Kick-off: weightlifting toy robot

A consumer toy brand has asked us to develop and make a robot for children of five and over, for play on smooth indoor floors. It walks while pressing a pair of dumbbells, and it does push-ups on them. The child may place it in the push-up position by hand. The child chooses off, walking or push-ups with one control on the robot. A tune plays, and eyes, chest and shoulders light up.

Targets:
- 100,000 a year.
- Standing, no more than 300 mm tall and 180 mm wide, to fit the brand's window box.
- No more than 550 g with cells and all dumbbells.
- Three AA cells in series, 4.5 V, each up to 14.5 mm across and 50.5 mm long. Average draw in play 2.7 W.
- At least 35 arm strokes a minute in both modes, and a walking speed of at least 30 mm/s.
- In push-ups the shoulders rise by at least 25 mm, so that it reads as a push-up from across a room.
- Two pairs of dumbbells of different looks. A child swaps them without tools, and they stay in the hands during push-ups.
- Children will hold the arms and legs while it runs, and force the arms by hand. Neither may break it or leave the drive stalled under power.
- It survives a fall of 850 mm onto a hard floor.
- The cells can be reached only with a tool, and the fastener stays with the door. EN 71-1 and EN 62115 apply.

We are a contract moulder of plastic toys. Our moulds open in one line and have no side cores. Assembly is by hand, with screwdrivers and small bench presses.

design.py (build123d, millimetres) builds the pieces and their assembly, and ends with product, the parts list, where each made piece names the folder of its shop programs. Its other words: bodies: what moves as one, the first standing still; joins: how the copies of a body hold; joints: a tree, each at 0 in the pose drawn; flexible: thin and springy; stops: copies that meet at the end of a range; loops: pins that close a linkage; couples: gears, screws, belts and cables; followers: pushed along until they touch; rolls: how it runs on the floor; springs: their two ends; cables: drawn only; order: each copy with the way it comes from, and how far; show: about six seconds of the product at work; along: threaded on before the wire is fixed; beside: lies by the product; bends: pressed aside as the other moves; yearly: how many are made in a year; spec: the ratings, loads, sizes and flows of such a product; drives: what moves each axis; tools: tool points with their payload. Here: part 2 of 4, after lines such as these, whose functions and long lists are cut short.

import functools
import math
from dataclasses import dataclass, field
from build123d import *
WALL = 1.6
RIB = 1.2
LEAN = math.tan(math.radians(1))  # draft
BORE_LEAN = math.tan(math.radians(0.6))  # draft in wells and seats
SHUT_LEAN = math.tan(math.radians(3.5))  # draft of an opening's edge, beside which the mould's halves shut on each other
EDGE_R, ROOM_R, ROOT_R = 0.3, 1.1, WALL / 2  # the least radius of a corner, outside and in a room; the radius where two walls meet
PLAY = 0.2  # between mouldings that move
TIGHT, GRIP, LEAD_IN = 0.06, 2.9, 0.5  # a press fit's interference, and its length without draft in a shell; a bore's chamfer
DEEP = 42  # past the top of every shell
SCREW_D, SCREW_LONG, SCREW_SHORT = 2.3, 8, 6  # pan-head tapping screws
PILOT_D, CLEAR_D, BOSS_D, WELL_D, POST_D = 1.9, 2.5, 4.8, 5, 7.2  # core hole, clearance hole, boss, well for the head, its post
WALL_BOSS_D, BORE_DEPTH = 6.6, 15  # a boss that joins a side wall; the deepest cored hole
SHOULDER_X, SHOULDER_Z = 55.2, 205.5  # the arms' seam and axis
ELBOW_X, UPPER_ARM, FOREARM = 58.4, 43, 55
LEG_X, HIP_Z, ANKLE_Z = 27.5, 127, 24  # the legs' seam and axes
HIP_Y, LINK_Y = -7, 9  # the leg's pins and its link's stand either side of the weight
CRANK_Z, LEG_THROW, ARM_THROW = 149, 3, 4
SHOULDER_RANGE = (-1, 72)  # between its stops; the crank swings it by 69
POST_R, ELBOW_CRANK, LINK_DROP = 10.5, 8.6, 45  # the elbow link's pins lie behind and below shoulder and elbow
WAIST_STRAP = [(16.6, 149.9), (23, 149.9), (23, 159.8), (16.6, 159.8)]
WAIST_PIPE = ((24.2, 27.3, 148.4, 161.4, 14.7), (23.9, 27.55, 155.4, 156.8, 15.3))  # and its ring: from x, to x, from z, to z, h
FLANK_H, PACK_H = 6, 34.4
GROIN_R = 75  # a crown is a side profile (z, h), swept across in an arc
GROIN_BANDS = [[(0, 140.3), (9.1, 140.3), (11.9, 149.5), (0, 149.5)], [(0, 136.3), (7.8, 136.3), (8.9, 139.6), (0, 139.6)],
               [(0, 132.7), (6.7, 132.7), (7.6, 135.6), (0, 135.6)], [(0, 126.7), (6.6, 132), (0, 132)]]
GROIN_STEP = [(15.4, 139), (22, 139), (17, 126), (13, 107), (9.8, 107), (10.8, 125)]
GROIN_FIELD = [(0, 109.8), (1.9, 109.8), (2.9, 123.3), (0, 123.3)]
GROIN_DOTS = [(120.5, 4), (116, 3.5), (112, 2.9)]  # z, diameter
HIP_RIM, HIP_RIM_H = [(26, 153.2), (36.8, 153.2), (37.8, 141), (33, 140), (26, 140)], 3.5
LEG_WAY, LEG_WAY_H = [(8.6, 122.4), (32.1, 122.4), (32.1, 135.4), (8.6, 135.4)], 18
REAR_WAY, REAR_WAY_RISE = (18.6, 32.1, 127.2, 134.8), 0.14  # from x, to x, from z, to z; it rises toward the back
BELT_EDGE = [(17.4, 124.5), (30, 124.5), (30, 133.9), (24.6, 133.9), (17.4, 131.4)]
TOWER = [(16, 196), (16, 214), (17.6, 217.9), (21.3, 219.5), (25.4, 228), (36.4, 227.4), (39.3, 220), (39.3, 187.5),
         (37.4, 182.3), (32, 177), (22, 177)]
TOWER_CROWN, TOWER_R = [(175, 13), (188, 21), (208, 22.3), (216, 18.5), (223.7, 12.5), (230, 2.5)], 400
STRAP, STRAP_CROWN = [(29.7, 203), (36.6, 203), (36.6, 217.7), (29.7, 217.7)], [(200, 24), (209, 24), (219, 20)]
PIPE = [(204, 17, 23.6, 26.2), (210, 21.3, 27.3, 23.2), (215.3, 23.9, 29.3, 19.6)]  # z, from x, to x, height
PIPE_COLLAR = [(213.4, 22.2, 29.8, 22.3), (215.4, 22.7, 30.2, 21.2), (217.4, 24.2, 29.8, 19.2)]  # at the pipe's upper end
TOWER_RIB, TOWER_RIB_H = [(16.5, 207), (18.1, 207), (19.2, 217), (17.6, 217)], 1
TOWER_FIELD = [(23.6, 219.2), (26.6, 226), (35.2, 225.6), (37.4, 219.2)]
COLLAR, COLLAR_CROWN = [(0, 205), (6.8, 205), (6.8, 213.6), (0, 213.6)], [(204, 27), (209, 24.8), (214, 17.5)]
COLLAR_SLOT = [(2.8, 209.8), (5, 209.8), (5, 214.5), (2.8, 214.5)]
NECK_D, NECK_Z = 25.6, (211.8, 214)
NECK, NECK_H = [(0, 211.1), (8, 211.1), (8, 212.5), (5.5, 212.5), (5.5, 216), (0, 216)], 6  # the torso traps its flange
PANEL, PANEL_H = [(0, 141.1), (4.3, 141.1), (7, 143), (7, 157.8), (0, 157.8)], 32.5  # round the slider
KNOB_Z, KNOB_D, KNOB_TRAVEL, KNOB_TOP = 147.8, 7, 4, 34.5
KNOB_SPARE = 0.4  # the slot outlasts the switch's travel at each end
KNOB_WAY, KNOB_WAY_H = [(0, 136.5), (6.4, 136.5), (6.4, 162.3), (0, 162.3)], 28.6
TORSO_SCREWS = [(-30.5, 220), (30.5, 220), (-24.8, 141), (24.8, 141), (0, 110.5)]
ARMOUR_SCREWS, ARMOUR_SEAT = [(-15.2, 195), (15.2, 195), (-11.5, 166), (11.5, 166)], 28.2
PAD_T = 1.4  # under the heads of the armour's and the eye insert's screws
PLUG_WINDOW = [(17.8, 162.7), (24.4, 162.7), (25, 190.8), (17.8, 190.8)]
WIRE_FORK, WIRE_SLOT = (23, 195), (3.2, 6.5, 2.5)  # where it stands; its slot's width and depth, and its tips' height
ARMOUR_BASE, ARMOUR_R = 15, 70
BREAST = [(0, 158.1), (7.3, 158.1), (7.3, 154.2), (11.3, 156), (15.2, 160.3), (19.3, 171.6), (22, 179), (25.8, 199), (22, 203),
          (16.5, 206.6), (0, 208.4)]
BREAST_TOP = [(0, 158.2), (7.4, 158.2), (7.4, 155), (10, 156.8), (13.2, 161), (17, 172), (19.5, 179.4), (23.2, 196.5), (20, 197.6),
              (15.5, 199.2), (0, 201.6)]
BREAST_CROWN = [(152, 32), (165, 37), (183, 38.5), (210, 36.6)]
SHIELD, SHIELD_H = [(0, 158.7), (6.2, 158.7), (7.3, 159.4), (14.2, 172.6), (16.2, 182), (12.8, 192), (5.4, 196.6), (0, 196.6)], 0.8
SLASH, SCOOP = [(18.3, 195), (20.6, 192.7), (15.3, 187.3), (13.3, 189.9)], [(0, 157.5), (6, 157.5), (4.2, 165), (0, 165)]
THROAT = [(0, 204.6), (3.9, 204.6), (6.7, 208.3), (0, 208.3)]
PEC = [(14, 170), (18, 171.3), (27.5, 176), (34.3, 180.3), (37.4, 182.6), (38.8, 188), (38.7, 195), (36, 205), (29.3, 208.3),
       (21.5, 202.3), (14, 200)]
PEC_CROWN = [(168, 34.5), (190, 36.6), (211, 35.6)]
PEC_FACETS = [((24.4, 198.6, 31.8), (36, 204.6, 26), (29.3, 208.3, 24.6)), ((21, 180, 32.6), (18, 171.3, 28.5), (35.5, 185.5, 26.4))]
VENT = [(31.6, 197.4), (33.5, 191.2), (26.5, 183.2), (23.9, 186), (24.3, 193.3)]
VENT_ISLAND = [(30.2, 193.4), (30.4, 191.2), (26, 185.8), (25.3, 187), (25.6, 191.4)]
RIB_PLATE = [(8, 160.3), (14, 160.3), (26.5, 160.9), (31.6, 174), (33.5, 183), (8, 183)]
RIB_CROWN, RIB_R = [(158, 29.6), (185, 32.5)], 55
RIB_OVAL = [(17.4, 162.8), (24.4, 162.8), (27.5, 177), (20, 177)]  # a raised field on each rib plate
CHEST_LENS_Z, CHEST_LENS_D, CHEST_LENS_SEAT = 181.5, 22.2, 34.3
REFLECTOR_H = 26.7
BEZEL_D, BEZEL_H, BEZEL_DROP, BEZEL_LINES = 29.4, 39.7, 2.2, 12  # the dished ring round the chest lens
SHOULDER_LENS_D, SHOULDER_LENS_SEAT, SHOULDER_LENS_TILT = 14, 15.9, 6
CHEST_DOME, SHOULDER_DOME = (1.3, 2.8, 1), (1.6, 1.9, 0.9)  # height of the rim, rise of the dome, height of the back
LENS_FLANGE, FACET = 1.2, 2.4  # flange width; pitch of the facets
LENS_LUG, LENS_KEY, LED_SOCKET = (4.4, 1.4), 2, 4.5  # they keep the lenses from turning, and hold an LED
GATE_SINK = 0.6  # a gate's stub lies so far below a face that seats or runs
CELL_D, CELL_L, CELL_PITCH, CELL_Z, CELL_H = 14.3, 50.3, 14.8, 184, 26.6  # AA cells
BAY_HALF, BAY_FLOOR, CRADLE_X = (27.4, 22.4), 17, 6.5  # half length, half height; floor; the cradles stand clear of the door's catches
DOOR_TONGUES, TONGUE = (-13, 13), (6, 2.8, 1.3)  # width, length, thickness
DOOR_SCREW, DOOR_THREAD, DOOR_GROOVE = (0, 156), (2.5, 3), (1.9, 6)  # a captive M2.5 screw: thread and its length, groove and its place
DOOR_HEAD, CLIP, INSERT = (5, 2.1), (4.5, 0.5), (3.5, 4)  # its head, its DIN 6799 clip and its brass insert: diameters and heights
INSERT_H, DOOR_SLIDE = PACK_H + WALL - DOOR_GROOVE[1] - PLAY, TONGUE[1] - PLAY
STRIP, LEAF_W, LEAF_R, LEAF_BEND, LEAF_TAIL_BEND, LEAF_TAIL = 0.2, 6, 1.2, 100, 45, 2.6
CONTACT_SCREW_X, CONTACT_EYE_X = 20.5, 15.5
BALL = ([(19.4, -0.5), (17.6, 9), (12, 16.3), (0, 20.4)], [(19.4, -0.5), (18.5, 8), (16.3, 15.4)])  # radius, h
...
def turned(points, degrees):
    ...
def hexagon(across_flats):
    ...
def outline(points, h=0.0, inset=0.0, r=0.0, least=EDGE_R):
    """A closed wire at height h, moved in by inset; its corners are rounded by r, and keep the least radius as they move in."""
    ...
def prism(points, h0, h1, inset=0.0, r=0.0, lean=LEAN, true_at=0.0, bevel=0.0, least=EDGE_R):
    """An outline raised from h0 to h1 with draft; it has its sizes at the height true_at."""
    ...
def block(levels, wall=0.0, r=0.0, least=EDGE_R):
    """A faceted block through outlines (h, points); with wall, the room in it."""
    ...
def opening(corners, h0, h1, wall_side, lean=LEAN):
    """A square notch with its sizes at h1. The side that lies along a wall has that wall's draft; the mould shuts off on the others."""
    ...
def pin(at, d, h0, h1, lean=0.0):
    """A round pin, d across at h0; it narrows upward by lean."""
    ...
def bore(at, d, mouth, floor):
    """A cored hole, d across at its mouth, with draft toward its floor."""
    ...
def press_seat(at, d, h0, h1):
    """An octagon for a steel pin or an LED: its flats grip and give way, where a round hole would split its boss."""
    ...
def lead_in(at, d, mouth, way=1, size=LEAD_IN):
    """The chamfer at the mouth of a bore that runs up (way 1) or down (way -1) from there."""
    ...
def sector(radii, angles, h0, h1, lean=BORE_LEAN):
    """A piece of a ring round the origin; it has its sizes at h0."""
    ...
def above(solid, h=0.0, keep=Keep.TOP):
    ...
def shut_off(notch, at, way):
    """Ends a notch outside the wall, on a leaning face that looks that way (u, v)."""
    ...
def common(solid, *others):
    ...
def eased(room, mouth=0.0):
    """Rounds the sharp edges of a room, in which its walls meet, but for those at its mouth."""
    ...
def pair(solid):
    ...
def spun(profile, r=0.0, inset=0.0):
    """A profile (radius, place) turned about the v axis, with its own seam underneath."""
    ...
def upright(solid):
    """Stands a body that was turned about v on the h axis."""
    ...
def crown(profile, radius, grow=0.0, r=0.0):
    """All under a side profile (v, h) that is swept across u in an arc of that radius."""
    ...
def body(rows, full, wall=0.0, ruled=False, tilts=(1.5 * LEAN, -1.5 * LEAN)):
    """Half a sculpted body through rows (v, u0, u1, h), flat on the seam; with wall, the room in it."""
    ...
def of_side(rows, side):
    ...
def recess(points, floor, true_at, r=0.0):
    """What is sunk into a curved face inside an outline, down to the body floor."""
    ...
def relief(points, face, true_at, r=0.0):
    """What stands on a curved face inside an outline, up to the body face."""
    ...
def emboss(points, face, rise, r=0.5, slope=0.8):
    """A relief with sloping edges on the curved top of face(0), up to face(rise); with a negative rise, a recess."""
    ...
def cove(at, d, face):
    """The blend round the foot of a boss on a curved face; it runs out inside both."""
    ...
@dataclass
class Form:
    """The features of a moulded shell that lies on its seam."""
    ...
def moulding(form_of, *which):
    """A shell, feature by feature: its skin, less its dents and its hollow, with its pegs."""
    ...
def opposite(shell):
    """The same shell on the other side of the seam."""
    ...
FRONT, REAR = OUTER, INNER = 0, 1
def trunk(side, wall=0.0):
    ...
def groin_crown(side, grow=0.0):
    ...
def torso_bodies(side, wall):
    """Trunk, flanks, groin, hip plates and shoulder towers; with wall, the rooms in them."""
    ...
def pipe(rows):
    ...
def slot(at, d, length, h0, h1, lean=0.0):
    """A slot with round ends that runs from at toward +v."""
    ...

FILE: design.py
def chest_details(form):
    """The front shell's straps, pipes, collar, belt plate and switch panel, and its seats for armour and board."""
    tower_face = crown(TOWER_CROWN, TOWER_R, TOWER_RIB_H, r=3)
    form.skin += [*pair(relief(STRAP, crown(STRAP_CROWN, TOWER_R, r=4), 20, r=0.6)), *pair(pipe(PIPE)), *pair(pipe(PIPE_COLLAR)),
                  *pair(relief(TOWER_RIB, tower_face, 20))]
    form.skin += [relief(both(COLLAR), crown(COLLAR_CROWN, GROIN_R, r=2), 20, r=0.6),
                  *pair(emboss(WAIST_STRAP, lambda rise: trunk(FRONT, -rise), 0.5))]
    form.skin += [part for *sizes, h in WAIST_PIPE for part in pair(prism(square(*sizes), 2, h, bevel=min(1, (sizes[3] - sizes[2]) / 6)))]
    form.dents += pair(recess(COLLAR_SLOT, crown(COLLAR_CROWN, GROIN_R, -0.8, r=2), 20).cut(trunk(FRONT, -0.1)))
    form.dents += pair(emboss(TOWER_FIELD, lambda rise: crown(TOWER_CROWN, TOWER_R, rise, r=3), -0.4))
    form.skin += [prism(both(PANEL), 20, PANEL_H, r=0.6, true_at=PANEL_H, bevel=0.4),
                  prism(both(KNOB_WAY), 20, KNOB_WAY_H, r=1, true_at=KNOB_WAY_H)]
    around, belt_plate = prism(both(PANEL), 20, DEEP, -0.3, r=0.6, true_at=PANEL_H), functools.partial(groin_crown, FRONT)
    form.dents += [emboss(both(band), belt_plate, -0.55).cut(around) for band in GROIN_BANDS] + pair(emboss(GROIN_STEP, belt_plate, -0.5))
    dots = [pin((0, z), d, 20, DEEP, LEAN) for z, d in GROIN_DOTS]
    form.dents.append(emboss(both(GROIN_FIELD), belt_plate, -0.45, r=1.6, slope=0.4).cut(*dots))
    form.room.append(prism(both(KNOB_WAY), 15, KNOB_WAY_H - WALL, WALL, r=1, true_at=KNOB_WAY_H))
    form.rib(square(-6.6, 6.6, 139, 158), KNOB_WAY_H - WALL + 0.05)
    form.dents.append(slot((0, KNOB_Z - KNOB_SPARE), KNOB_D + PLAY, KNOB_TRAVEL + 2 * KNOB_SPARE,
                           KNOB_WAY_H - WALL - 0.5, DEEP, -BORE_LEAN))
    # under the armour: a reflector cup that holds the lens, pads for the armour's screws, windows for the sockets' pins
    lens = (0, CHEST_LENS_Z)
    cup = CHEST_LENS_D + 2 * LENS_FLANGE + 0.3
    form.skin += [pin(lens, cup, 22, CHEST_LENS_SEAT - LENS_FLANGE - 0.05, LEAN), cove(lens, cup, trunk(FRONT, 0))]
    form.dents += [eased(pin(lens, CHEST_LENS_D - 0.8, REFLECTOR_H, DEEP, -LEAN), DEEP), pin(lens, CHEST_LED[0] + 0.5, 22, REFLECTOR_H)]
    form.dents.append(prism(square(-LENS_LUG[0] / 2, LENS_LUG[0] / 2, lens[1] - 15, lens[1] + 15),
                            CHEST_LENS_SEAT - LENS_FLANGE - LENS_LUG[1] - PLAY, DEEP, -0.1, lean=-LEAN, true_at=31))
    for at in ARMOUR_SCREWS:
        form.skin.append(pin(at, POST_D + 0.3, 21, ARMOUR_SEAT, LEAN))
        form.notches += [pin(at, WELL_D + 0.2, 18, ARMOUR_SEAT - PAD_T, LEAN), pin(at, CLEAR_D, ARMOUR_SEAT - PAD_T, ARMOUR_SEAT + 0.5)]
    form.dents += pair(prism(PLUG_WINDOW, 13, DEEP, r=1, lean=-LEAN, true_at=13))
    for at in BOARD_SCREWS:
        form.tube(at, BOSS_D, PILOT_D, BOARD_H + BOARD_T)
    (u, v), (wide, deep, tip) = WIRE_FORK, WIRE_SLOT  # a fork keeps the leads clear of the rod and the seam
    fork = prism(square(u - wide / 2 - 2, u + wide / 2 + 2, v - RIB / 2, v + RIB / 2), tip, DEEP, lean=-BORE_LEAN, true_at=tip)
    form.ribs.append(fork.cut(prism(square(u - wide / 2, u + wide / 2, v - 2, v + 2), 0, tip + deep, true_at=tip + deep)))


def battery_bay(form):
    """The bay for three AA cells in the rear shell, with cradles, contact bosses and catches for the door"""
    bay = square(-BAY_HALF[0], BAY_HALF[0], CELL_Z - BAY_HALF[1], CELL_Z + BAY_HALF[1])
    form.ribs.append(prism(bay, BAY_FLOOR - WALL, DEEP, -1.4, r=1, lean=-BORE_LEAN, true_at=BAY_FLOOR))
    cells = [Solid.make_cylinder(CELL_D / 2 + 0.15, 60, Plane.YZ.offset(-30)).translate((0, CELL_Z + k * CELL_PITCH, CELL_H))
             for k in (-1, 0, 1)]
    cradles = [prism(square(u - RIB / 2, u + RIB / 2, CELL_Z - 30, CELL_Z + 30), BAY_FLOOR - 1, CELL_H - 3, true_at=CELL_H - 3).cut(*cells)
               for u in (-CRADLE_X, CRADLE_X)]
    edge, beside = CONTACT_SCREW_X + BRIDGE_FOOT[0] - 0.1, CELL_PITCH - LEAF_W / 2 - 0.1  # fences keep the contacts from turning
    fences = [square(edge - 1, edge, 0, CELL_PITCH), square(CONTACT_EYE_X - 1.5, CONTACT_SCREW_X + 2, -beside, 1 - beside)]
    fences = [prism(turned(fence, turn), BAY_FLOOR - 1, BAY_FLOOR + 0.8, true_at=BAY_FLOOR).translate((0, CELL_Z, 0))
              for fence in fences for turn in (0, 180)]
    form.dents.append(eased(prism(bay, BAY_FLOOR, DEEP, r=1, lean=-BORE_LEAN, true_at=BAY_FLOOR), DEEP).cut(*cradles, *fences))
    for at in CONTACT_SCREWS:
        form.ribs.append(pin(at, BOSS_D, BAY_FLOOR + STRIP - SCREW_SHORT, BAY_FLOOR, -LEAN))
        form.notches.append(bore(at, PILOT_D, BAY_FLOOR - SCREW_SHORT, BAY_FLOOR + 0.5))
    form.notches += [pin(at, 4, 14, BAY_FLOOR + 0.5) for at in CONTACT_EYES]  # they pass the leads' crimped ends
    well = DOOR_SCREW[0], DOOR_SCREW[1] - DOOR_SLIDE  # the loosened screw slides along it with the door
    form.ribs += [slot(well, CLIP[0] + 2.8, DOOR_SLIDE + 1.4, INSERT_H - RIB, DEEP, -BORE_LEAN),
                  slot(DOOR_SCREW, 2 * INSERT[0], 1.4, INSERT_H - INSERT[1] - 2, INSERT_H, -BORE_LEAN)]
    form.dents += [slot(well, CLIP[0] + 2 * PLAY, DOOR_SLIDE, INSERT_H, DEEP, -BORE_LEAN),
                   pin(DOOR_SCREW, INSERT[0] - TIGHT, INSERT_H - INSERT[1] - 1, INSERT_H), lead_in(DOOR_SCREW, INSERT[0], INSERT_H, -1, 0.3)]
    top = bay[2][1]
    form.ribs += pair(prism(square(BAY_HALF[0] - 3.5, BAY_HALF[0] + 1.4, top + 0.7, top + 6), BAY_FLOOR - WALL, DEEP,
                            lean=-BORE_LEAN, true_at=BAY_FLOOR))
    for u in DOOR_TONGUES:
        form.skin.append(prism(square(u - 5, u + 5, top + 0.7, top + 5), PACK_H - 3, PACK_H + WALL, r=0.8, true_at=PACK_H, bevel=0.5))
        form.notches.append(opening(square(u - TONGUE[0] / 2 - PLAY, u + TONGUE[0] / 2 + PLAY, top, top + TONGUE[1] + 0.5), 14,
                                    PACK_H + 0.1, 2))


CONTACT_SCREWS = [(-CONTACT_SCREW_X, CELL_Z - CELL_PITCH / 2), (CONTACT_SCREW_X, CELL_Z + CELL_PITCH / 2),
                  (CONTACT_SCREW_X, CELL_Z - CELL_PITCH), (-CONTACT_SCREW_X, CELL_Z + CELL_PITCH)]
CONTACT_EYES = [(CONTACT_EYE_X, CELL_Z - CELL_PITCH), (-CONTACT_EYE_X, CELL_Z + CELL_PITCH)]


def gearbox_cradle(form, side):
    """Ribs that seat the gearbox at its foot and at its top, and one behind the motor's end cap"""
    way = (-1, 1)[side]
    case = Solid.extrude(Face(outline([(z, way * y) for y, z in CASE], inset=-0.1, r=2)),
                         (0, 0, 2 * CASE_H + 0.3)).translate((0, 0, -CASE_H - 0.15))
    case = Plane.YZ * case
    foot, top = CASE[0][1], CASE[6][1]
    seats = [square(-RIB / 2, RIB / 2, foot - 2.5, foot + 8), square(-RIB / 2, RIB / 2, top - 7, top + 1.4)]
    form.ribs += [prism(seat, 3, DEEP, lean=-BORE_LEAN, true_at=3).cut(case) for seat in seats]
    end, under = MOTOR_X - MOTOR_L - 0.1, AXES[0][1] - 3
    form.rib(square(-TOWER[6][0], end, under - RIB, under), MOTOR_REAR_BOSS[0] / 2 + 1)
    if side == FRONT:
        form.ribs.append(prism(square(-CASE_H - 1.5, CASE_H + 1.5, top - 7.6, top - 7.6 + RIB), 12.6, DEEP, lean=-BORE_LEAN,
                               true_at=12.6).cut(case))


@functools.cache
def torso_form(side):
    """The body with its collar, the ways for the legs, and the seats for the neck and the shoulder bearings."""
    form = Form(skin=list(torso_bodies(side, 0)), room=list(torso_bodies(side, WALL)))
    collar = spun([(0, NECK_Z[0]), (NECK_D / 2, NECK_Z[0]), (NECK_D / 2 - 0.3, NECK_Z[1] - 0.4), (0, NECK_Z[1])]).translate((0, 0, -0.3))
    form.skin += [*pair(prism(HIP_RIM, 0, HIP_RIM_H, r=0.8, bevel=0.5)), above(collar)]
    neck = shut_off(prism(both(NECK), -1, NECK_H + 0.1, -0.08, r=0.4), (0, NECK_Z[1], NECK_H), (0, 1))
    form.notches += [neck, *pair(prism(LEG_WAY, -1, LEG_WAY_H, lean=SHUT_LEAN)),
                     *pair(prism(BELT_EDGE, LEG_WAY_H - 1, 27, lean=SHUT_LEAN, true_at=22))]
    low, high, depth = SHOULDER_Z - BEARING[1] - 0.05, SHOULDER_Z + BEARING[0] + 0.05, BEARING[side] + 0.1
    foot, head = (SHUT_LEAN * (depth - SEAT_R - h) for h in (-5, depth))  # the seat holds the bearing by its corners
    seat = outline([(low - foot, -5), (high + foot, -5), (high + head, depth), (low - head, depth)], BEARING_X[0], r=SEAT_R)
    form.notches += pair(shut_off(Plane.YZ * Solid.extrude(Face(seat), (0, 0, 6)), (TOWER[6][0], 0, depth), (1, 0)))
    if side == REAR:
        inner, edge, bottom, top = REAR_WAY
        form.dents += pair(block([(h, square(inner - LEAN * h, edge + BORE_LEAN * h, bottom - LEAN * h, top + REAR_WAY_RISE * h))
                                  for h in (0.5, 26)]))
    form.screws(TORSO_SCREWS, wells=side == REAR)
    gearbox_cradle(form, side)
    (chest_details, battery_bay)[side](form)
    return form


def make_torso_front():
    return moulding(torso_form, FRONT)


def make_torso_rear():
    return opposite(moulding(torso_form, REAR))


def under_facet(solid, corners, wall):
    a, b, c = (Vector(p) for p in corners)
    normal = (b - a).cross(c - a)
    return solid.split(Plane(a, z_dir=normal * math.copysign(1, normal.Z)).offset(-wall), Keep.BOTTOM)


def armour_bodies(wall):
    """Breastplate, pectoral plates and rib plates; with wall, the rooms in them."""
    base = ARMOUR_BASE - 0.3 * bool(wall)
    levels = [(base, BREAST, 0), (25, BREAST, 0.2), (39, BREAST_TOP, 0)]
    breast = Solid.make_loft([outline(both(points), h, 1.1 * wall + draft, r=1) for h, points, draft in levels], ruled=True)
    pec = common(prism(PEC, base, DEEP, wall, r=0.8, true_at=20), crown(PEC_CROWN, ARMOUR_R, -wall, r=60))
    for facet in PEC_FACETS:
        pec = under_facet(pec, facet, wall)
    rib_plate = common(prism(RIB_PLATE, base, DEEP, wall, r=1.5, true_at=20, least=ROOM_R), crown(RIB_CROWN, RIB_R, -wall))
    rib_plate = eased(rib_plate, base) if wall else rib_plate
    return [common(breast, crown(BREAST_CROWN, ARMOUR_R, -wall, r=60)), *pair(pec), *pair(rib_plate)]

@functools.cache
def armour_form():
    """The chest plate with shield, vents and bezel; it lies on the front shell and traps the lens."""
    form = Form(skin=armour_bodies(0), room=armour_bodies(WALL))
    lens, bezel = (0, CHEST_LENS_Z), (0, CHEST_LENS_Z - BEZEL_DROP)
    breast, pec, rib_plate = (functools.partial(crown, profile, radius, r=r)
                              for profile, radius, r in ((BREAST_CROWN, ARMOUR_R, 60), (PEC_CROWN, ARMOUR_R, 60), (RIB_CROWN, RIB_R, 0)))
    form.skin += [emboss(both(SHIELD), breast, SHIELD_H, r=7), *pair(emboss(RIB_OVAL, rib_plate, 0.55, r=3.2))]
    form.skin.append(common(prism(both(THROAT), 22, DEEP, r=0.5, true_at=28), crown([(203, 35.8), (209, 25.6)], ARMOUR_R)))
    form.dents += [*pair(emboss(SLASH, breast, -0.55)), emboss(both(SCOOP), lambda rise: breast(SHIELD_H + rise), -0.5, r=1),
                   *pair(emboss(VENT, pec, -0.6, r=0.8).cut(prism(VENT_ISLAND, 10, DEEP, r=0.4, true_at=31)))]
    rings = [(CHEST_LENS_D / 2 + 0.1, lens, CHEST_LENS_SEAT + 1.2), (BEZEL_D / 2, bezel, BEZEL_H)]
    form.dents += [Solid.make_loft([Wire.make_circle(r, Plane((*at, h))) for r, at, h in rings], ruled=True),
                   pin(lens, CHEST_LENS_D + PLAY, CHEST_LENS_SEAT - 0.5, CHEST_LENS_SEAT + 1.2)]
    for k in range(BEZEL_LINES):
        angle = 360 / BEZEL_LINES * k + 90
        inner, outer = (Vector(*polar(r, angle, at), h) for r, at, h in rings)
        side, line = Vector(*polar(0.55, angle + 90), 0.35), (outer - inner) * 1.05
        vee = [inner - line * 0.05 + corner for corner in (side, Vector(-side.X, -side.Y, side.Z), Vector(0, 0, -0.4))]
        form.dents.append(Solid.extrude(Face(Wire.make_polygon(vee)), line))
    form.ribs.append(pin(lens, CHEST_LENS_D + 2 * LENS_FLANGE + 1.6, CHEST_LENS_SEAT, DEEP, -0.5))
    for at in ARMOUR_SCREWS:
        form.tube(at, BOSS_D, PILOT_D, ARMOUR_SEAT)

    def clear_of(points, profile, radius, r, inset=-0.1):
        top = max(h for _, h in profile)
        return common(prism(points, 10, top + 1, inset, r=0.6, lean=SHUT_LEAN, true_at=top), crown(profile, radius, 0.15, r))

    form.notches += [trunk(FRONT, -0.15), *pair(clear_of(TOWER, TOWER_CROWN, TOWER_R, 3, 0.2)), *pair(clear_of(STRAP, STRAP_CROWN, TOWER_R, 4)),
                     clear_of(both(COLLAR), COLLAR_CROWN, GROIN_R, 2)]
    form.notches.append(prism(both(KNOB_WAY), 10, KNOB_WAY_H + PLAY, -1.2, r=1, lean=SHUT_LEAN, true_at=KNOB_WAY_H))
    form.notches += [pin(at, POST_D + 0.7, 21, ARMOUR_SEAT, LEAN) for at in ARMOUR_SCREWS]
    form.notches += pair(prism(square(PIPE[0][1] - 0.4, PIPE[0][2] - 2.5, PIPE[0][0] - 0.4, PIPE[1][0]), 10,
                               PIPE[0][3] + 0.1, lean=SHUT_LEAN, true_at=PIPE[0][3]))
    return form


def make_chest_armour():
    return moulding(armour_form)

# ================================================================ arms


def ball(side, wall=0.0):
    """The shoulder's barrel and dome."""
    points = [Vector(r, h) for r, h in BALL[side]]
    arc = Edge.make_spline(points, tangents=[(-0.03, 1), (-1, 0)]) if side == OUTER else Edge.make_three_point_arc(*points)
    rim = [points[0], Vector(0, points[0].Y), *([Vector(0, points[-1].Y)] if side == INNER else []), points[-1]]
    face = Face(Wire([arc, *(Edge.make_line(a, b) for a, b in zip(rim, rim[1:]))]))
    solid = upright(Solid.revolve(face, 360, Axis.Y))
    return above(solid.scale(1 - wall / points[0].X, about=(0, 0, 0)), -0.3) if wall else above(solid)


def on_lens_axis(solid):
    """Turns a body from the v axis to the shoulder lens's axis, which looks forward and a little up."""
    return solid.rotate(Axis.Z, 90 - SHOULDER_LENS_TILT)


def click_way(form, floor, start):
    """Two walls and an end that guide the plunger; a ramp squeezes its spring as it is pushed down into them"""
    half, squeeze = CLICK_WAY / 2, SPRING_FREE - SPRING_FITTED + PLAY
    # the walls drive the arm, so a brace runs from the mouth of each to the shell's side
    lip, crotch = (half + RIB, -CLICK_MOUTH), (half + RIB, -CLICK_MOUTH - BRACE_T / math.cos(math.radians(BRACE_DROP)))
    brace = [lip, polar(BRACE_L, -BRACE_DROP, lip), polar(BRACE_L, -BRACE_DROP, crotch), crotch]
    walls = both([(half, -SPRING_SEAT), (half, -CLICK_MOUTH), *brace, (half + RIB, -SPRING_SEAT - RIB)])
    form.ribs.append(prism(walls, start, DEEP, lean=-BORE_LEAN, true_at=floor))
    form.rib(square(-0.5, 0.5, -SPRING_SEAT - 3, -CLICK_MOUTH), floor)
    form.rib(square(-0.8, 0.8, -SPRING_SEAT - squeeze - 0.5, -SPRING_SEAT - 0.1), PLAY)
    form.notches.append(block([(0, square(-half - 0.1, half + 0.1, -SPRING_SEAT - squeeze, 1 - SPRING_SEAT)),
                               (start + PLAY, square(-half, half, -SPRING_SEAT, 0.8 - SPRING_SEAT))]))


def shank(side, wall):
    base, top = -0.3 if wall else 0, SHANK_H[side] - wall
    return slot((0, -UPPER_ARM), 2 * (TONGUE_R - 1.6 * wall), UPPER_ARM - 20, base, top, BORE_LEAN)


@functools.cache
def upper_arm_form(side):
    """Shoulder ball with lens and pod, ribbed deltoid, and the elbow's tongue, with the link's way behind it."""
    form = Form()
    for wall, bodies in ((0, form.skin), (WALL, form.room)):
        base, least = (-0.3, ROOM_R) if wall else (0, EDGE_R)
        boxes = [shank(side, wall), prism(LINK_COVER, base, SHANK_H[INNER] - 0.2 - wall, wall, r=1.5, least=least)]
        bodies += [ball(side, wall), prism(DELTOID, base, DELTOID_H[side] - wall, wall, r=5, bevel=3.4 - 0.5 * wall),
                   *(map(eased, boxes) if wall else boxes)]
        if side == INNER:
            bodies.append(prism(ARMPIT, base, ARMPIT_H - wall, wall, r=6, lean=0.04))
        else:
            pod = block([(h, square(wall - half, half - wall, v0 + wall, v1 - wall)) for h, half, v0, v1 in (POD[:2] if wall else POD)],
                        r=ROOM_R if wall else 2.5)
            bodies.append(eased(pod, POD[0][0]) if wall else pod)
    form.skin.append(above(on_lens_axis(spun(LENS_RING, r=0.6)).translate((0, 0, -0.3))))
    seat = SHOULDER_LENS_SEAT
    form.ribs.append(on_lens_axis(prism(square(-12, 12, seat - 2.6, 25), -2, DEEP, lean=-LEAN)))
    socket = [(r, seat + v) for r, v in LENS_SOCKET]
    key = prism(square(-LENS_KEY / 2 + 0.1, LENS_KEY / 2 - 0.1, seat - 2, seat + 1), SHOULDER_LENS_D / 2 + 0.3, 12, lean=0)
    mouth = 0, LENS_RING[3][1], LENS_RING[3][0]
    form.notches.append(on_lens_axis(shut_off(spun(socket).translate((0, 0, -0.1)), mouth, (0, 1)).cut(key)))
    form.dents.append(pin((0, -UPPER_ARM), ELBOW_PIN_D + 0.3, SHANK_H[side] - WALL - 0.5, DEEP))
    form.dents.append(lead_in((0, -UPPER_ARM), ELBOW_PIN_D + 0.3, SHANK_H[side], -1, 0.3))
    form.notches.append(prism(SHANK_WINDOW, -1, SHANK_WINDOW_H))
    form.screws(ARM_SCREWS, wells=side == INNER)
    star = SHOULDER_X - HUB_X[3]
    if side == OUTER:
        form.skin += [block([(h, square(-half, half, v0, v1)) for h, half, v0, v1 in rows], r=0.8) for rows in (POD_HOOD, POD_SILL)]
        form.skin.append(common(pin((0, 0), BALL_CAP[0], 10, DEEP, LEAN), ball(side).translate((0, 0, BALL_CAP[1]))))
        form.skin += [prism(square(-7.5, 7.5, v - 0.7, v + 0.7), DELTOID_H[side] - 0.5, DELTOID_H[side] + 0.8, r=0.5, lean=0.25,
                            true_at=DELTOID_H[side]) for v in DELTOID_RIBS]
        lid, reach = square(-0.6, 0.6, -SPRING_SEAT + 0.6, -10.5), star - STAR_H / 2 - CLICK_WAY / 2  # keeps the plunger in its way
        form.ribs.append(prism(lid, -2, DEEP, lean=-BORE_LEAN, true_at=-reach))
        form.pegs.append(prism(lid, -reach, 0, lean=-BORE_LEAN, true_at=-reach))
        form.rib(square(5, LINK_COVER[1][0], LINK_KEEPER - RIB, LINK_KEEPER))  # keeps the link on its pins
    else:
        form.ribs.append(pin((0, 0), HUB_D + 3, star + PLAY, DEEP, -LEAN))
        form.notches.append(pin((0, 0), HUB_D + 0.3, star - 1, BALL[INNER][-1][1] + 0.5, BORE_LEAN))
        click_way(form, star - STAR_H / 2 + CLICK_WAY / 2, star - STAR_H - 0.6)
        # the ends of the slot for the bearing's post are the shoulder's stops; the link and its crank pin leave at the back
        ends = [angle - LINK_DROP + way * (POST_HALF + 0.4) for angle, way in zip(SHOULDER_RANGE, (-1, 1))]
        form.notches += [sector((POST[0] - 0.3, POST[1] + 0.3), ends, star - 1, BALL[INNER][-1][1] + 0.5),
                         prism(square(4.2, LINK_COVER[2][0] - WALL, 5 - UPPER_ARM, LINK_KEEPER - 4), -1, SHANK_H[INNER] - WALL - 0.05,
                               lean=SHUT_LEAN, true_at=2),
                         sector((ELBOW_CRANK - ELBOW_EYE_D / 2 - 0.5, 11.5), (-74, 74), -1, SHANK_H[INNER] + 0.5,
                                SHUT_LEAN).translate((0, -UPPER_ARM, 0))]
    return form


def make_left_upper_arm_outer():
    return moulding(upper_arm_form, OUTER)


def make_left_upper_arm_inner():
    return opposite(moulding(upper_arm_form, INNER))


def make_right_upper_arm_outer():
    return opposite(moulding(upper_arm_form, OUTER))


def make_right_upper_arm_inner():
    return moulding(upper_arm_form, INNER)


def along_forearm(rows, full, wall=0.0):
    """A sculpted body through rows (y, from z, to z, h)."""
    return body([(y, -z1, -z0, h) for y, z0, z1, h in rows], full, wall).rotate(Axis.Z, -90)


def fist(wall):
    """The palm and the four curled fingers; with wall, the rooms in them."""
    front, back, half = FIST
    step, root = 2 * half / FINGERS, -FOREARM + 6
    grooves = [(k * step - half + v, less) for k in range(1, FINGERS) for v, less in ((-0.6, 0), (0, FINGER_GROOVE), (0.6, 0))]
    depths = [(-half, 1.5), (1 - half, 0), *grooves, (half - 1, 0), (half, 1.5)]
    rows = [(v, front + less, root - less, FIST_H - less) for v, less in ([(-half, 0.3), (half, 0.3)] if wall else depths)]
    palm = prism(square(-FOREARM - 2, back, 0.3 - half, half - 0.3), -0.3 if wall else 0, FIST_H - 0.9 - wall, wall, r=2.6, lean=0.03,
                 bevel=0 if wall else 1.1)
    return [palm, body(rows, FINGER_FULL, wall, ruled=True)]


@functools.cache
def forearm_form(side):
    """Elbow cheek with its stub pin, gauntlet, wrist, and a closed fist with a bore for the handle."""
    form = Form()
    for wall, bodies in ((0, form.skin), (WALL, form.room)):
        base = -0.3 if wall else 0
        cheek = slot((0, 0), 2 * (CHEEK_R - wall), 4, base, CHEEK_H[side] - wall, LEAN).rotate(Axis.Z, 90)
        bodies += [cheek, upright(spun(ELBOW_CAP[side], r=1, inset=wall)), along_forearm(of_side(GAUNTLET, side), 0.75, wall),
                   prism(WRIST, base, WRIST_H[side] - wall, wall, r=1, bevel=2 - 0.5 * wall), *fist(wall)]
    grown = along_forearm(of_side(GAUNTLET, side), 0.75, -0.6)
    form.skin += [along_forearm(GAUNTLET_BUMP, 0), relief(GAUNTLET_PANEL, grown, 10, r=1)]
    form.skin += [relief(square(y - 1, y + 1, 7, 16), grown, 5) for y in CUFFS]
    tongue = (SHOULDER_X + SHANK_H[OUTER] - ELBOW_X, ELBOW_X - SHOULDER_X + SHANK_H[INNER])[side] + PLAY
    stub = pin((0, 0), ELBOW_PIN_D - 0.05, tongue - 3.5, tongue,
               -BORE_LEAN).fuse(pin((0, 0), ELBOW_PIN_D + 1.4, tongue, DEEP, -BORE_LEAN)).cut(pin((0, 0), 4.4, 0, DEEP + 1, BORE_LEAN))
    form.ribs.append(stub)
    edge = -TONGUE_R - PLAY
    ways = [prism([(edge, edge), (RIM_END, edge), (RIM_END + 3, edge - 3), (15, edge - 3), (15, 16), (edge, 16)], -1, tongue,
                  lean=SHUT_LEAN, true_at=tongue)]
    if side == INNER:  # the pin by which the link works the elbow
        at, (shoulder, tip) = polar(ELBOW_CRANK, -LINK_DROP), (ELBOW_X - x for x in ELBOW_LINK_X)
        crank = pin(at, ELBOW_LINK_PIN_D + 1.2, shoulder + 0.1, DEEP, -BORE_LEAN).fuse(
            pin(at, ELBOW_LINK_PIN_D, tip + 0.4, shoulder + 0.1), pin(at, ELBOW_LINK_PIN_D - 0.8, tip, tip + 0.4, -1))
        ways = [way.cut(crank) for way in (*ways, sector((6, 14.4), (-LINK_DROP - 32, -20), -1, tongue, SHUT_LEAN))]
        form.ribs.append(crank)
    form.notches += [way.cut(stub) for way in ways]
    form.screws(FOREARM_SCREWS, wells=side == INNER)
    grip = Solid.make_cylinder(HANDLE_D / 2 + 0.1, HANDLE_L, Plane.XZ.offset(-HANDLE_L / 2)).translate((-FOREARM, 0, -0.02))
    for way in (1, -1):
        grip = shut_off(grip, (0, way * FIST[2], HANDLE_D / 2), (0, way))
    form.notches.append(grip)
    if side == OUTER:
        form.skin.append(prism(KNUCKLES, 2, KNUCKLES_H, r=2, bevel=0.4))
        for wall, bodies in ((0, form.skin), (WALL, form.room)):
            bodies.append(upright(spun(GAUNTLET_DOME, r=3, inset=wall)).translate((GAUNTLET_DOME_Y, 0, 0)))
            bodies.append(block([(h, square(-FOREARM - a, -FOREARM + a, -b, b)) for h, a, b in [(4, 10.2, 9), *HAND_BACK]], wall, r=4))
    else:
        form.skin.append(prism(THUMB, 5, THUMB_H, r=2, true_at=THUMB_H, bevel=0.8))
    return form


def make_left_forearm_outer():
    return moulding(forearm_form, OUTER)


def make_left_forearm_inner():
    return opposite(moulding(forearm_form, INNER))


def make_right_forearm_outer():
    return opposite(moulding(forearm_form, OUTER))


def make_right_forearm_inner():
    return moulding(forearm_form, INNER)


# ================================================================ dumbbells


def plate_head(wall):
    """Four plates and a stub; with wall, the room in them."""
    if wall:
        room = [(0, HANDLE_L / 2 + wall), (HANDLE_D / 2, HANDLE_L / 2 + wall - 0.1), (PLATES[0][0] / 2 - 2.2, PLATES[0][1] - 0.5),
                (PLATES[0][0] / 2 - 2.4, PLATES[0][1] + 0.5), *((d / 2 - 2.4, v - PLATE_R - 0.4) for d, v in PLATES[1:]),
                (PLATES[-1][0] / 2 - 2.6, PLATES[-1][1] + 0.5), (2.3, PLATES[-1][1] + 1), (2.2, STUB_END - 1.8), (0, STUB_END - 1.6)]
        return above(spun(room))
    rims = [[polar(PLATE_R, angle, (d / 2 - PLATE_R, v)) for angle in (-55 if k else -85, 0, 80)] for k, (d, v) in enumerate(PLATES)]
    stub = [(STUB_D / 2, PLATES[-1][1] + PLATE_R + 0.2), (STUB_D / 2, STUB_END - 0.7), (STUB_D / 2 - 0.5, STUB_END - 0.2), (0, STUB_END)]
    with BuildSketch() as profile:
        with BuildLine():
            Polyline(stub[-1], (0, HANDLE_L / 2 - 0.3), rims[0][0])
            for rim, following in zip(rims, [*rims[1:], stub]):
                ThreePointArc(*rim)
                Line(rim[-1], following[0])
            Polyline(*stub)
        make_face()
    return above(Solid.revolve(profile.face().rotate(Axis.Y, 90), 360, Axis.Y))


def hex_head(wall):
    """A hexagon between two domes; with wall, the room in it."""
    corner = HEX_AF / math.sqrt(3)
    flats = [(HEX_AF / 2 + 0.2, -corner / 2), (HEX_AF / 2 - 0.1, corner / 2), (0, corner), (-HEX_AF / 2 + 0.1, corner / 2),
             (-HEX_AF / 2 - 0.2, -corner / 2)]
    bar = Solid.extrude(Plane.XZ.offset(-DEEP) * Face(outline(flats, inset=wall, r=1.6, least=ROOM_R)), (0, -2 * DEEP, 0))
    domes = [Solid.make_sphere(r - wall, Plane((0, end + way * r, 0), x_dir=(0, way, 0), z_dir=(1, 0, 0)))
             for end, r, way in zip(HEX_HEAD, HEX_DOMES, (1, -1))]
    return eased(above(common(bar, *domes), -0.1)) if wall else above(common(bar, *domes))


@functools.cache
def dumbbell_form(head, handle):
    """Half a hollow head, with a well and a boss so that it screws to a copy of itself; it has the handle, or the bore for its spigot."""
    form = Form(skin=[head(0)], room=[head(BELL_WALL)])
    (u, v), r = BELL_SCREWS[head is hex_head], BELL_SPIGOT_D / 2
    form.screws([(u, v)], wells=True)
    form.screws([(-u, v)], wells=False)
    shoulder = {plate_head: HANDLE_L / 2 - 0.3, hex_head: HEX_HEAD[0]}[head]
    tip, root = shoulder + BELL_SPIGOT_L, shoulder + BELL_WALL + 0.5
    if handle:
        form.skin.append(above(spun([(0, -tip), (r - LEAD_IN, 0.05 - tip), (r, LEAD_IN - tip), (r, -shoulder - 0.1), (HANDLE_D / 2, -shoulder),
                                     (HANDLE_D / 2, root), (0, root)])))
        form.room.append(above(spun([(0, BELL_WALL - tip), (r - BELL_WALL, BELL_WALL + 0.1 - tip), (r - BELL_WALL, BELL_WALL - shoulder),
                                     (HANDLE_D / 2 - BELL_WALL, 2 - shoulder), (HANDLE_D / 2 - BELL_WALL, root + 1), (0, root + 1)])))
    else:  # its end wall and a web grip the spigot
        form.rib(square(-20, 20, tip - LEAD_IN - RIB - 0.2, tip - LEAD_IN - 0.2))
        r -= TIGHT / 2
        socket = spun([(0, shoulder - 1), (r + 0.6, shoulder - 0.9), (r + 0.5, shoulder), (r, shoulder + 0.7), (r, tip), (0, tip + 0.1)])
        form.notches.append(shut_off(above(socket), (0, shoulder - 0.1, r + 0.5), (0, -1)))
    return form


def make_plate_dumbbell_half():
    return moulding(dumbbell_form, plate_head, True)


def make_plate_head_half():
    return moulding(dumbbell_form, plate_head, False)


def make_hex_dumbbell_half():
    return moulding(dumbbell_form, hex_head, True)


def make_hex_head_half():
    return moulding(dumbbell_form, hex_head, False)


# ================================================================ legs and feet


def from_front(points):
    """All in front of the leg's axis inside an outline (h, z)."""
    return Solid.extrude(Plane.ZY * Face(outline(points)), (-DEEP, 0, 0))


@functools.cache
def shin(side, wall=0.0):
    return body(of_side(SHIN, side), 0.25, wall)

@functools.cache
def leg_form(side):
    """Thigh, ribbed knee, calf and flared shin in one; the inner shell has the hip bearing and the fork."""
    form = Form()
    for wall, bodies in ((0, form.skin), (WALL, form.room)):
        base, least = (-0.3, ROOM_R) if wall else (0, EDGE_R)
        neck = body([(z, LEG_NECK[0][0], LEG_NECK[1][0], LEG_NECK_H[side]) for z in (LEG_NECK[0][1], LEG_NECK[2][1])], (0.9, 0.6)[side],
                    wall)
        joint = [body(of_side(THIGH, side), 0.42, wall, tilts=(0.15, -1.5 * LEAN)),
                 prism(KNEE, base, KNEE_H[side] - wall, wall, r=1, bevel=0 if wall else 0.7, least=least),
                 prism(KNEE_CHEEK, base, KNEE_CHEEK_H[side] - wall, wall, r=2, bevel=0 if wall else 0.9, least=least),
                 body(of_side(CALF, side), 0.3, wall)]
        bodies += [neck, *(map(eased, joint) if wall else joint), shin(side, wall),
                   body(KNEE_PAD[:-1] if wall else KNEE_PAD, 0.45, wall, ruled=bool(wall))]
        bodies.append(block([(h, square(*sizes)) for h, *sizes in (FIN[side][:2] if wall else FIN[side])], 1.3 * bool(wall), r=1.5))
    for z, high in KNEE_RIBS:
        rib = [(KNEE[0][0] + 0.5, z - high), (KNEE[0][0] + 0.5, z + high), (KNEE[0][0] - 1.7, z + high / 4),
               (KNEE[0][0] - 1.7, z - high / 4)]
        form.skin.append(prism(rib, 0, KNEE_H[side] - 0.9, r=1))
    if side == OUTER:
        form.skin += [emboss(CALF_PLATE, lambda rise: body(of_side(CALF, side), 0.3, -rise), 0.6, r=4),
                      block([(h, square(*sizes)) for h, *sizes in FIN_STEP], r=1.8),
                      relief(CALF_CREASE, body(of_side(CALF, side), 0.3, -0.5), 12, r=0.4)]
    else:
        form.skin.append(common(pin(LEG_SCREWS[1], POST_D + 0.8, 8, DEEP, LEAN), shin(side, -SHIN_PLATE_H - 0.7)))  # a rim round the well
    form.dents.append(from_front(KNEE_CREASE).cut(body(KNEE_PAD, 0.45, 0.4), shin(side, -SHIN_PLATE_H - 0.1)))
    form.skin += [common(from_front(points), shin(side, -rise))
                  for points, rise in ((SHIN_BORDER, SHIN_PLATE_H / 2), (SHIN_PLATE, SHIN_PLATE_H),
                                       (HEM_BAND, SHIN_PLATE_H + 0.5), (HEM_BADGE, SHIN_PLATE_H + 0.9))]
    form.skin.append(relief(SHIN_RIDGE, shin(side, -0.7), 22, r=0.8))
    form.notches.append(prism(HEM, -1, DEEP - 5, r=4, lean=SHUT_LEAN, true_at=12))
    form.screws(LEG_SCREWS, wells=side == INNER)
    ankle, hip = (HIP_Y, ANKLE_Z), (HIP_Y, HIP_Z)
    form.tube(ankle, 6, ANKLE_PIN_D + PIN_PLAY, ANKLE_H + PLAY, step=ANKLE_PIN_L / 2 + 2 * PLAY)
    form.notches.append(lead_in(ankle, ANKLE_PIN_D + PIN_PLAY, ANKLE_H + PLAY))
    for z in LINK_GUIDES:  # they keep the link from buckling either way, and its eye in line with its pin
        form.rib(square(LINK_Y - LINK_W / 2 - 2.4, 30, z, z + RIB), PLAY)
    if side == INNER:  # the way for the link and its pin, the hip's bearing, and the fork for the crank
        form.notches.append(prism(square(LINK_Y - LINK_W / 2 - 0.3, LINK_Y + LINK_W / 2 + 0.15, LINK_GUIDES[0] - 1, LINK_GUIDES[-1] + 3), -1,
                                  LINK_T + 2 * PLAY, true_at=LINK_T))
        form.notches.append(prism(square(LINK_Y - LINK_EYE_D / 2, LINK_Y + LINK_EYE_D / 2, HIP_Z, HIP_Z + 8), -1, LINK_T + 2 * PLAY,
                                  lean=SHUT_LEAN, true_at=LINK_T))
        face, foot, length = LEG_X - HIP_BOSS_X - PLAY, (0, CRANK_Z - LEG_THROW - 0.3), 2 * LEG_THROW + 0.6
        form.ribs.append(pin(hip, HIP_BOSS_D + 0.4, 0.6, DEEP, -BORE_LEAN))
        form.skin += [pin(hip, HIP_BOSS_D + 0.6, FORK_H[0], face, BORE_LEAN), prism(both(FORK), 0, FORK_H[1], r=1.5, true_at=FORK_H[1])]
        rim = slot(foot, LEG_CAM_D + 2 * FORK_RIM, length, FORK_RIM_H, FORK_H[0] + 1, -BORE_LEAN)
        under = opening(square(-FORK[1][0] - 0.2, FORK[1][0] + 0.2, LEG_NECK[2][1] - 0.4, FORK[-1][1] + 1), -1, FORK_H[0], 0, BORE_LEAN)
        stroke, roof = (LINK_Y - 0.1, HIP_Z - 2.3), LEG_NECK_H[INNER] - 3
        form.notches += [under.cut(rim), pin(hip, PIN_D + PIN_PLAY, 0, HIP_LAND + 0.3), slot(stroke, PIN_D + 0.9, 4.6, -1, roof, BORE_LEAN)]
        form.dents += [slot(foot, LEG_CAM_D + PLAY, length, FORK_RIM_H - 0.5, DEEP, -BORE_LEAN),
                       pin(hip, PIN_D + PIN_PLAY + 0.02, HIP_LAND, face + 0.5, -BORE_LEAN), lead_in(hip, PIN_D + 0.4, face, -1),
                       slot(stroke, PIN_D + 0.8, 4.6, roof - 2, LEG_NECK_H[INNER] + 1, -BORE_LEAN)]
    return form


def make_left_leg_outer():
    return moulding(leg_form, OUTER)


def make_left_leg_inner():
    return opposite(moulding(leg_form, INNER))


def make_right_leg_outer():
    return opposite(moulding(leg_form, OUTER))


def make_right_leg_inner():
    return moulding(leg_form, INNER)


@functools.cache
def foot_form(side):
    """A faceted boot round two rollers and their pawls."""
    form = Form()
    for wall, bodies in ((0, form.skin), (WALL, form.room)):
        base, edge = -0.3 if wall else 0, 0 if wall else 1
        wing = [(h - WING_IN * side, [(y0, SOLE + 0.4 + 0.04 * h), (y1, SOLE + 0.4 + 0.04 * h), (y3, z), (y2, z)])
                for h, y0, y1, z, y2, y3 in FOOT_WING]
        step = 8 / FOOT_SIDE_H[side]
        start = [(a + (c - a) * step, b + (d - b) * step) for (a, b), (c, d) in zip(*FOOT_SIDE)]
        bodies += [prism(FOOT_CORE, base, FOOT_CORE_H - wall, wall, r=0.8, bevel=0.7 * edge),
                   block([(8, start), (FOOT_SIDE_H[side], FOOT_SIDE[1])], wall, r=0.6),
                   block(wing[:-1] if wall else wing, 1.3 * bool(wall), r=0.5),
                   prism(INSTEP, base, INSTEP_H - wall, wall, r=6, bevel=1.4 * edge),
                   prism(INSTEP_BAND, base, INSTEP_BAND_H[side] - wall, wall, r=5, bevel=0.4 * edge),
                   prism(ANKLE, base, ANKLE_H - wall, wall, r=3.5, bevel=edge)]
    form.screws(FOOT_SCREWS[:2], side == INNER, WALL_BOSS_D)
    form.screws(FOOT_SCREWS[2:], side == INNER, WALL_BOSS_D, FOOT_CORE_H - 2)
    # the ankle's bearing, and seats for the pins of link, rollers and pawls, which are pressed into the outer shell
    def seat_for(at, d, mouth, end):
        way = pin(at, d + 0.2, mouth - 1, end + (-GRIP, 0.6)[side], BORE_LEAN)
        seat = press_seat(at, d, end - GRIP, end) if d == AXLE_D else pin(at, d - TIGHT, end - GRIP, end)
        return [way, lead_in(at, d, mouth), *([seat] if side == OUTER else [])]

    ankle, eye, mouth = (HIP_Y, ANKLE_Z), (LINK_Y, ANKLE_Z), (0.05, LINK_T + 2 * PLAY)[side]
    form.skin.append(pin(eye, LINK_EYE_D, ANKLE_H - 1, LINK_PIN_L / 2 + 1.8, LEAN))
    form.ribs += [pin(ankle, 5.6, 0.6, DEEP, -BORE_LEAN), pin(eye, LINK_EYE_D - PLAY, mouth, DEEP, -BORE_LEAN)]
    form.notches += [bore(ankle, ANKLE_PIN_D + PLAY + 0.1, 0, ANKLE_H + 0.5), *seat_for(eye, PIN_D, mouth, LINK_PIN_L / 2)]
    if side == INNER:
        form.notches.append(prism(square(LINK_Y - LINK_EYE_D / 2 - 0.4, LINK_Y + LINK_EYE_D / 2 + 0.4, ANKLE_Z, ANKLE_Z + 7), -1, mouth,
                                  lean=SHUT_LEAN, true_at=LINK_T / 2))
    for y in ROLLER_Y:
        form.notches.append(prism(square(y - 5.3, y + 5.3, -1, 4), -1, ROLLER_L / 2 + PLAY, lean=SHUT_LEAN))
        for (u, v), low, high in (((y, TYRE_D / 2), -4, 2.1), ((y + PAWL_AT[0], TYRE_D / 2 + PAWL_AT[1]), -2.1, 2.1)):
            seat = prism(square(u - 2.1, u + 2.1, v + low, v + high), ROLLER_L / 2 + PLAY, DEEP, r=1.5,
                         lean=-BORE_LEAN, true_at=ROLLER_L / 2)
            form.ribs.append(seat.cut(*seat_for((u, v), AXLE_D, ROLLER_L / 2 + PLAY, AXLE_L / 2), bore((u, v), 1.5, AXLE_L / 2, BORE_DEPTH)))
    return form


def make_left_foot_outer():
    return moulding(foot_form, OUTER)


def make_left_foot_inner():
    return opposite(moulding(foot_form, INNER))


def make_right_foot_outer():
    return opposite(moulding(foot_form, OUTER))


def make_right_foot_inner():
    return moulding(foot_form, INNER)

# ================================================================ lenses, knob, battery door and contacts

LOW = (Align.CENTER, Align.CENTER, Align.MIN)


def lens(d, rim, rise, hollow):
    """A dome on a flange, hollow behind."""
    r = d / 2
    with BuildPart() as part:
        with BuildSketch(Plane.XZ):
            with BuildLine():
                Polyline((0, rim + rise), (0, hollow), (r - 1.3, hollow), (r - 1.1, -LENS_FLANGE), (r + LENS_FLANGE, -LENS_FLANGE),
                         (r + LENS_FLANGE - 0.05, 0), (r + 0.03, 0), (r, rim))
                RadiusArc((r, rim), (0, rim + rise), -(r * r + rise * rise) / (2 * rise))
            make_face()
        revolve(axis=Axis.Z)
    return part.part


def facet_places(radius):
    return [(FACET * i, FACET * j) for i in range(-4, 5) for j in range(-4, 5) if FACET * math.hypot(i, j) < radius]


def make_chest_lens():
    """Smooth in front, with a field of small pyramids on its back."""
    d, hollow = CHEST_LENS_D, CHEST_DOME[-1]
    ring = pin((0, 0), d + 2 * LENS_FLANGE - 0.2, -LENS_FLANGE - LENS_LUG[1], -LENS_FLANGE).cut(pin((0, 0), d - 0.4, -5, 0))
    with BuildPart() as part:
        add(lens(d, *CHEST_DOME))
        add([prism(square(u - 0.15, u + 0.15, v - 0.15, v + 0.15), hollow - 0.7, hollow + 0.05, lean=-1.2, true_at=hollow - 0.7)
             for u, v in facet_places(d / 2 - 2.1)])
        add(common(ring, prism(square(-LENS_LUG[0] / 2, LENS_LUG[0] / 2, -d, d), -5, 0, lean=0)))
    return part.part


def make_shoulder_lens():
    """Studded in front, with a socket for its LED behind."""
    r, (rim, rise, hollow) = SHOULDER_LENS_D / 2, SHOULDER_DOME
    with BuildPart() as part:
        add(lens(2 * r, *SHOULDER_DOME))
        for u, v in facet_places(r - 1.4):
            h = rim + rise * (1 - (u * u + v * v) / r ** 2)
            add(prism(square(u - 0.2, u + 0.2, v - 0.2, v + 0.2), h - 0.5, h + 0.65, lean=0.8, true_at=h + 0.65))
        add(pin((0, 0), SMALL_LED[0] + 2.1, -LED_SOCKET, hollow + 0.5, -LEAN))
        add(press_seat((0, 0), SMALL_LED[0], -LED_SOCKET, 0), mode=Mode.SUBTRACT)
        add(pair(prism(square(r + 0.1, r + 3, -LENS_KEY / 2, LENS_KEY / 2), -2, 1, lean=0)), mode=Mode.SUBTRACT)
        split(bisect_by=Plane.XZ.offset(GATE_SINK - r - LENS_FLANGE))  # a flat on the flange for the gate
    return part.part


def make_knob():
    """A ribbed button on a slide."""
    roof, switch_top = KNOB_WAY_H - WALL, BOARD_H + BOARD_T + SWITCH[2]
    lever_top = switch_top + SWITCH_LEVER[2] + 0.05
    with BuildPart() as knob:
        add(prism(square(-4.4, 4.4, -8.2, 8.2), roof - PLAY - RIB, roof - PLAY, r=1, true_at=roof))
        add(pin((0, 0), KNOB_D, roof - PLAY, KNOB_TOP, BORE_LEAN))
        fillet(knob.edges().group_by(Axis.Z)[-1], 0.5)
        with Locations(*[(0, 1.1 * (k - 2), KNOB_TOP + 0.1) for k in range(5)]):
            Cylinder(0.35, KNOB_D + 1, rotation=(0, 90, 0), mode=Mode.SUBTRACT)
        add(pin((0, 0), 4.8, switch_top + PLAY, roof - 1, -LEAN))  # the fork over the switch's lever
        add(prism(square(-SWITCH_LEVER[1] / 2 - PLAY, SWITCH_LEVER[1] / 2 + PLAY, -SWITCH_LEVER[0] / 2, SWITCH_LEVER[0] / 2), switch_top,
                  lever_top, -0.06, lean=BORE_LEAN, true_at=roof), mode=Mode.SUBTRACT)
        add(prism(square(-1.5, 1.5, -0.65, 0.65), switch_top, KNOB_TOP - 2.2, lean=BORE_LEAN, true_at=roof), mode=Mode.SUBTRACT)
    return knob.part


def make_battery_door():
    low, top, side = CELL_Z - BAY_HALF[1] - 1.8, CELL_Z + BAY_HALF[1] + 0.1, BAY_HALF[0] + 1.8
    plate = [(0, DOOR_SCREW[1] - 5.5), (3.5, DOOR_SCREW[1] - 5.5), (6.5, low), (side, low), (side, top), (0, top)]
    with BuildPart() as door:
        add(prism(both(plate), 0, WALL, r=2, bevel=0.4))
        add([prism(square(-9, 9, v, v + 1), WALL - 0.1, WALL + 0.5, r=0.4, lean=0.2, true_at=WALL) for v in (low + 5, low + 7.5, low + 10)])
        add([prism(square(u - TONGUE[0] / 2, u + TONGUE[0] / 2, top - 1.7, top + TONGUE[1] - 0.1), -TONGUE[2], 0, lean=-LEAN)
             for u in DOOR_TONGUES])
        add(pair(prism(square(BAY_HALF[0] - 1.1, BAY_HALF[0] - 0.05, low + 6, top - 4), -1.2, 0, lean=-LEAN)))
        add(pin(DOOR_SCREW, DOOR_THREAD[0] + PLAY, -1, WALL + 1), mode=Mode.SUBTRACT)
    return door.part


LEAF_TURN = math.radians(LEAF_BEND)
LEAF_L = (CELL_H - BAY_FLOOR - (STRIP + LEAF_R) + (2 * LEAF_R + STRIP) * math.cos(LEAF_TURN)) / math.sin(LEAF_TURN)
LEAF_ROOT = CELL_L / 2 - CONTACT_SCREW_X + LEAF_R + STRIP - (2 * LEAF_R + STRIP) * math.sin(LEAF_TURN) - LEAF_L * math.cos(LEAF_TURN)
BRIDGE_FOOT = (-3, 3, -(CELL_PITCH + LEAF_W) / 2, (CELL_PITCH + LEAF_W) / 2)
TERMINAL_FOOT = (CONTACT_EYE_X - CONTACT_SCREW_X - 1.5, 3, -LEAF_W / 2, LEAF_W / 2)


def contact(foot, leaves, holes, bend):
    """A flat foot with leaves that rise from it and lean on the cells' ends; with LEAF_FREE_BEND it is drawn as stamped."""
    first = (LEAF_ROOT, STRIP + LEAF_R)
    second = polar(2 * LEAF_R + STRIP, bend - 90, polar(LEAF_L, bend, first))
    with BuildPart() as part:
        with BuildSketch():
            Polygon(*square(*foot), align=None)
            for at, d in holes:
                with Locations(at):
                    Circle(d / 2, mode=Mode.SUBTRACT)
        extrude(amount=STRIP)
        for y in leaves:
            with BuildSketch(Plane.XZ.offset(-y)):
                with BuildLine():
                    ends = []
                    for more in (0, STRIP):
                        root = CenterArc(first, LEAF_R + more, -90, bend)
                        nose = CenterArc(second, LEAF_R + STRIP - more, bend + 90, -LEAF_TAIL_BEND)
                        Line(root @ 1, nose @ 0)
                        ends.append((Line((foot[1], STRIP - more), root @ 0) @ 0,
                                     PolarLine(nose @ 1, LEAF_TAIL, bend - LEAF_TAIL_BEND) @ 1))
                    for a, b in zip(*ends):
                        Line(a, b)
                make_face()
            extrude(amount=LEAF_W / 2, both=True)
    return part.part


BRIDGE = (BRIDGE_FOOT, (-CELL_PITCH / 2, CELL_PITCH / 2), [((0, 0), CLEAR_D)])
TERMINAL = (TERMINAL_FOOT, (0,), [((0, 0), CLEAR_D), ((CONTACT_EYE_X - CONTACT_SCREW_X, 0.9), 0.8)])


def make_bridge_contact(bend=LEAF_BEND):
    return contact(*BRIDGE, bend)


def make_terminal_contact(bend=LEAF_BEND):
    return contact(*TERMINAL, bend)


# ================================================================ gearbox

AXES = [(0, CRANK_Z)]  # motor, three compound gears, crank
for wheel, slant in zip(WHEELS[::-1], TRAIN_TURNS[::-1]):
    AXES.insert(0, polar(MODULE * (PINION + wheel) / 2, 90 - slant, AXES[0]))
GEAR_TURNS = [0]  # how each stands, so that its teeth lie in the next one's gaps
for wheel, slant in zip(WHEELS[::-1], TRAIN_TURNS[::-1]):
    GEAR_TURNS.insert(0, 270 - slant + (90 - slant - GEAR_TURNS[0]) * wheel / PINION + 180 / PINION)
RATIO = math.prod(WHEELS) / PINION ** len(WHEELS)


def teeth(count, shift):
    """The face of an involute spur gear."""
    pitch, angle = MODULE * count / 2, math.radians(PRESSURE_ANGLE)
    addendum, dedendum = PINION_TOOTH if count == PINION else WHEEL_TOOTH
    base, tip, root = pitch * math.cos(angle), pitch + MODULE * (addendum + shift), pitch - MODULE * (dedendum - shift)

    def half(r):
        roll = math.acos(min(base / r, 1))
        at_pitch = (math.pi / 2 + 2 * shift * math.tan(angle) - BACKLASH / 2 / MODULE) / count
        return math.degrees(at_pitch + math.tan(angle) - angle - math.tan(roll) + roll)

    foot = max(base, root)
    radii, edges = (foot, (foot + tip) / 2, tip), []
    for k in range(count):
        at = 360 / count * k
        up, down = [polar(r, at - half(r)) for r in radii], [polar(r, at + half(r)) for r in radii[::-1]]
        gap = [down[-1], polar(root, at + half(foot)), polar(root, at + 360 / count - half(foot)),
               polar(foot, at + 360 / count - half(foot))]
        gap = gap if foot > root else gap[1:3]
        edges += [Edge.make_three_point_arc(*up), Edge.make_line(up[-1], down[0]), Edge.make_three_point_arc(*down),
                  *(Edge.make_line(a, b) for a, b in zip(gap, gap[1:]))]
    return Face(Wire(edges))


def raised(face, h0, h1):
    return Solid.extrude(face.translate((0, 0, h0)), (0, 0, h1 - h0))


def hex_bar(across_flats, h0, h1):
    return raised(Face(outline(hexagon(across_flats))), h0, h1)


def socket_for(across_flats, h0, h1, fit=-TIGHT):
    """A hexagon socket with a lead-in at h0."""
    levels = [(h0, fit + 1.6 * LEAD_IN), (h0 + LEAD_IN, fit), (h1, fit)]
    return Solid.make_loft([outline(hexagon(across_flats + more), h) for h, more in levels], ruled=True)


PINION_X = (MOTOR_X + MOTOR_BOSS_H + PLAY, WHEEL_X[0][1] + 2, MOTOR_X + MOTOR_SHAFT_L + 1)  # teeth, hub, end
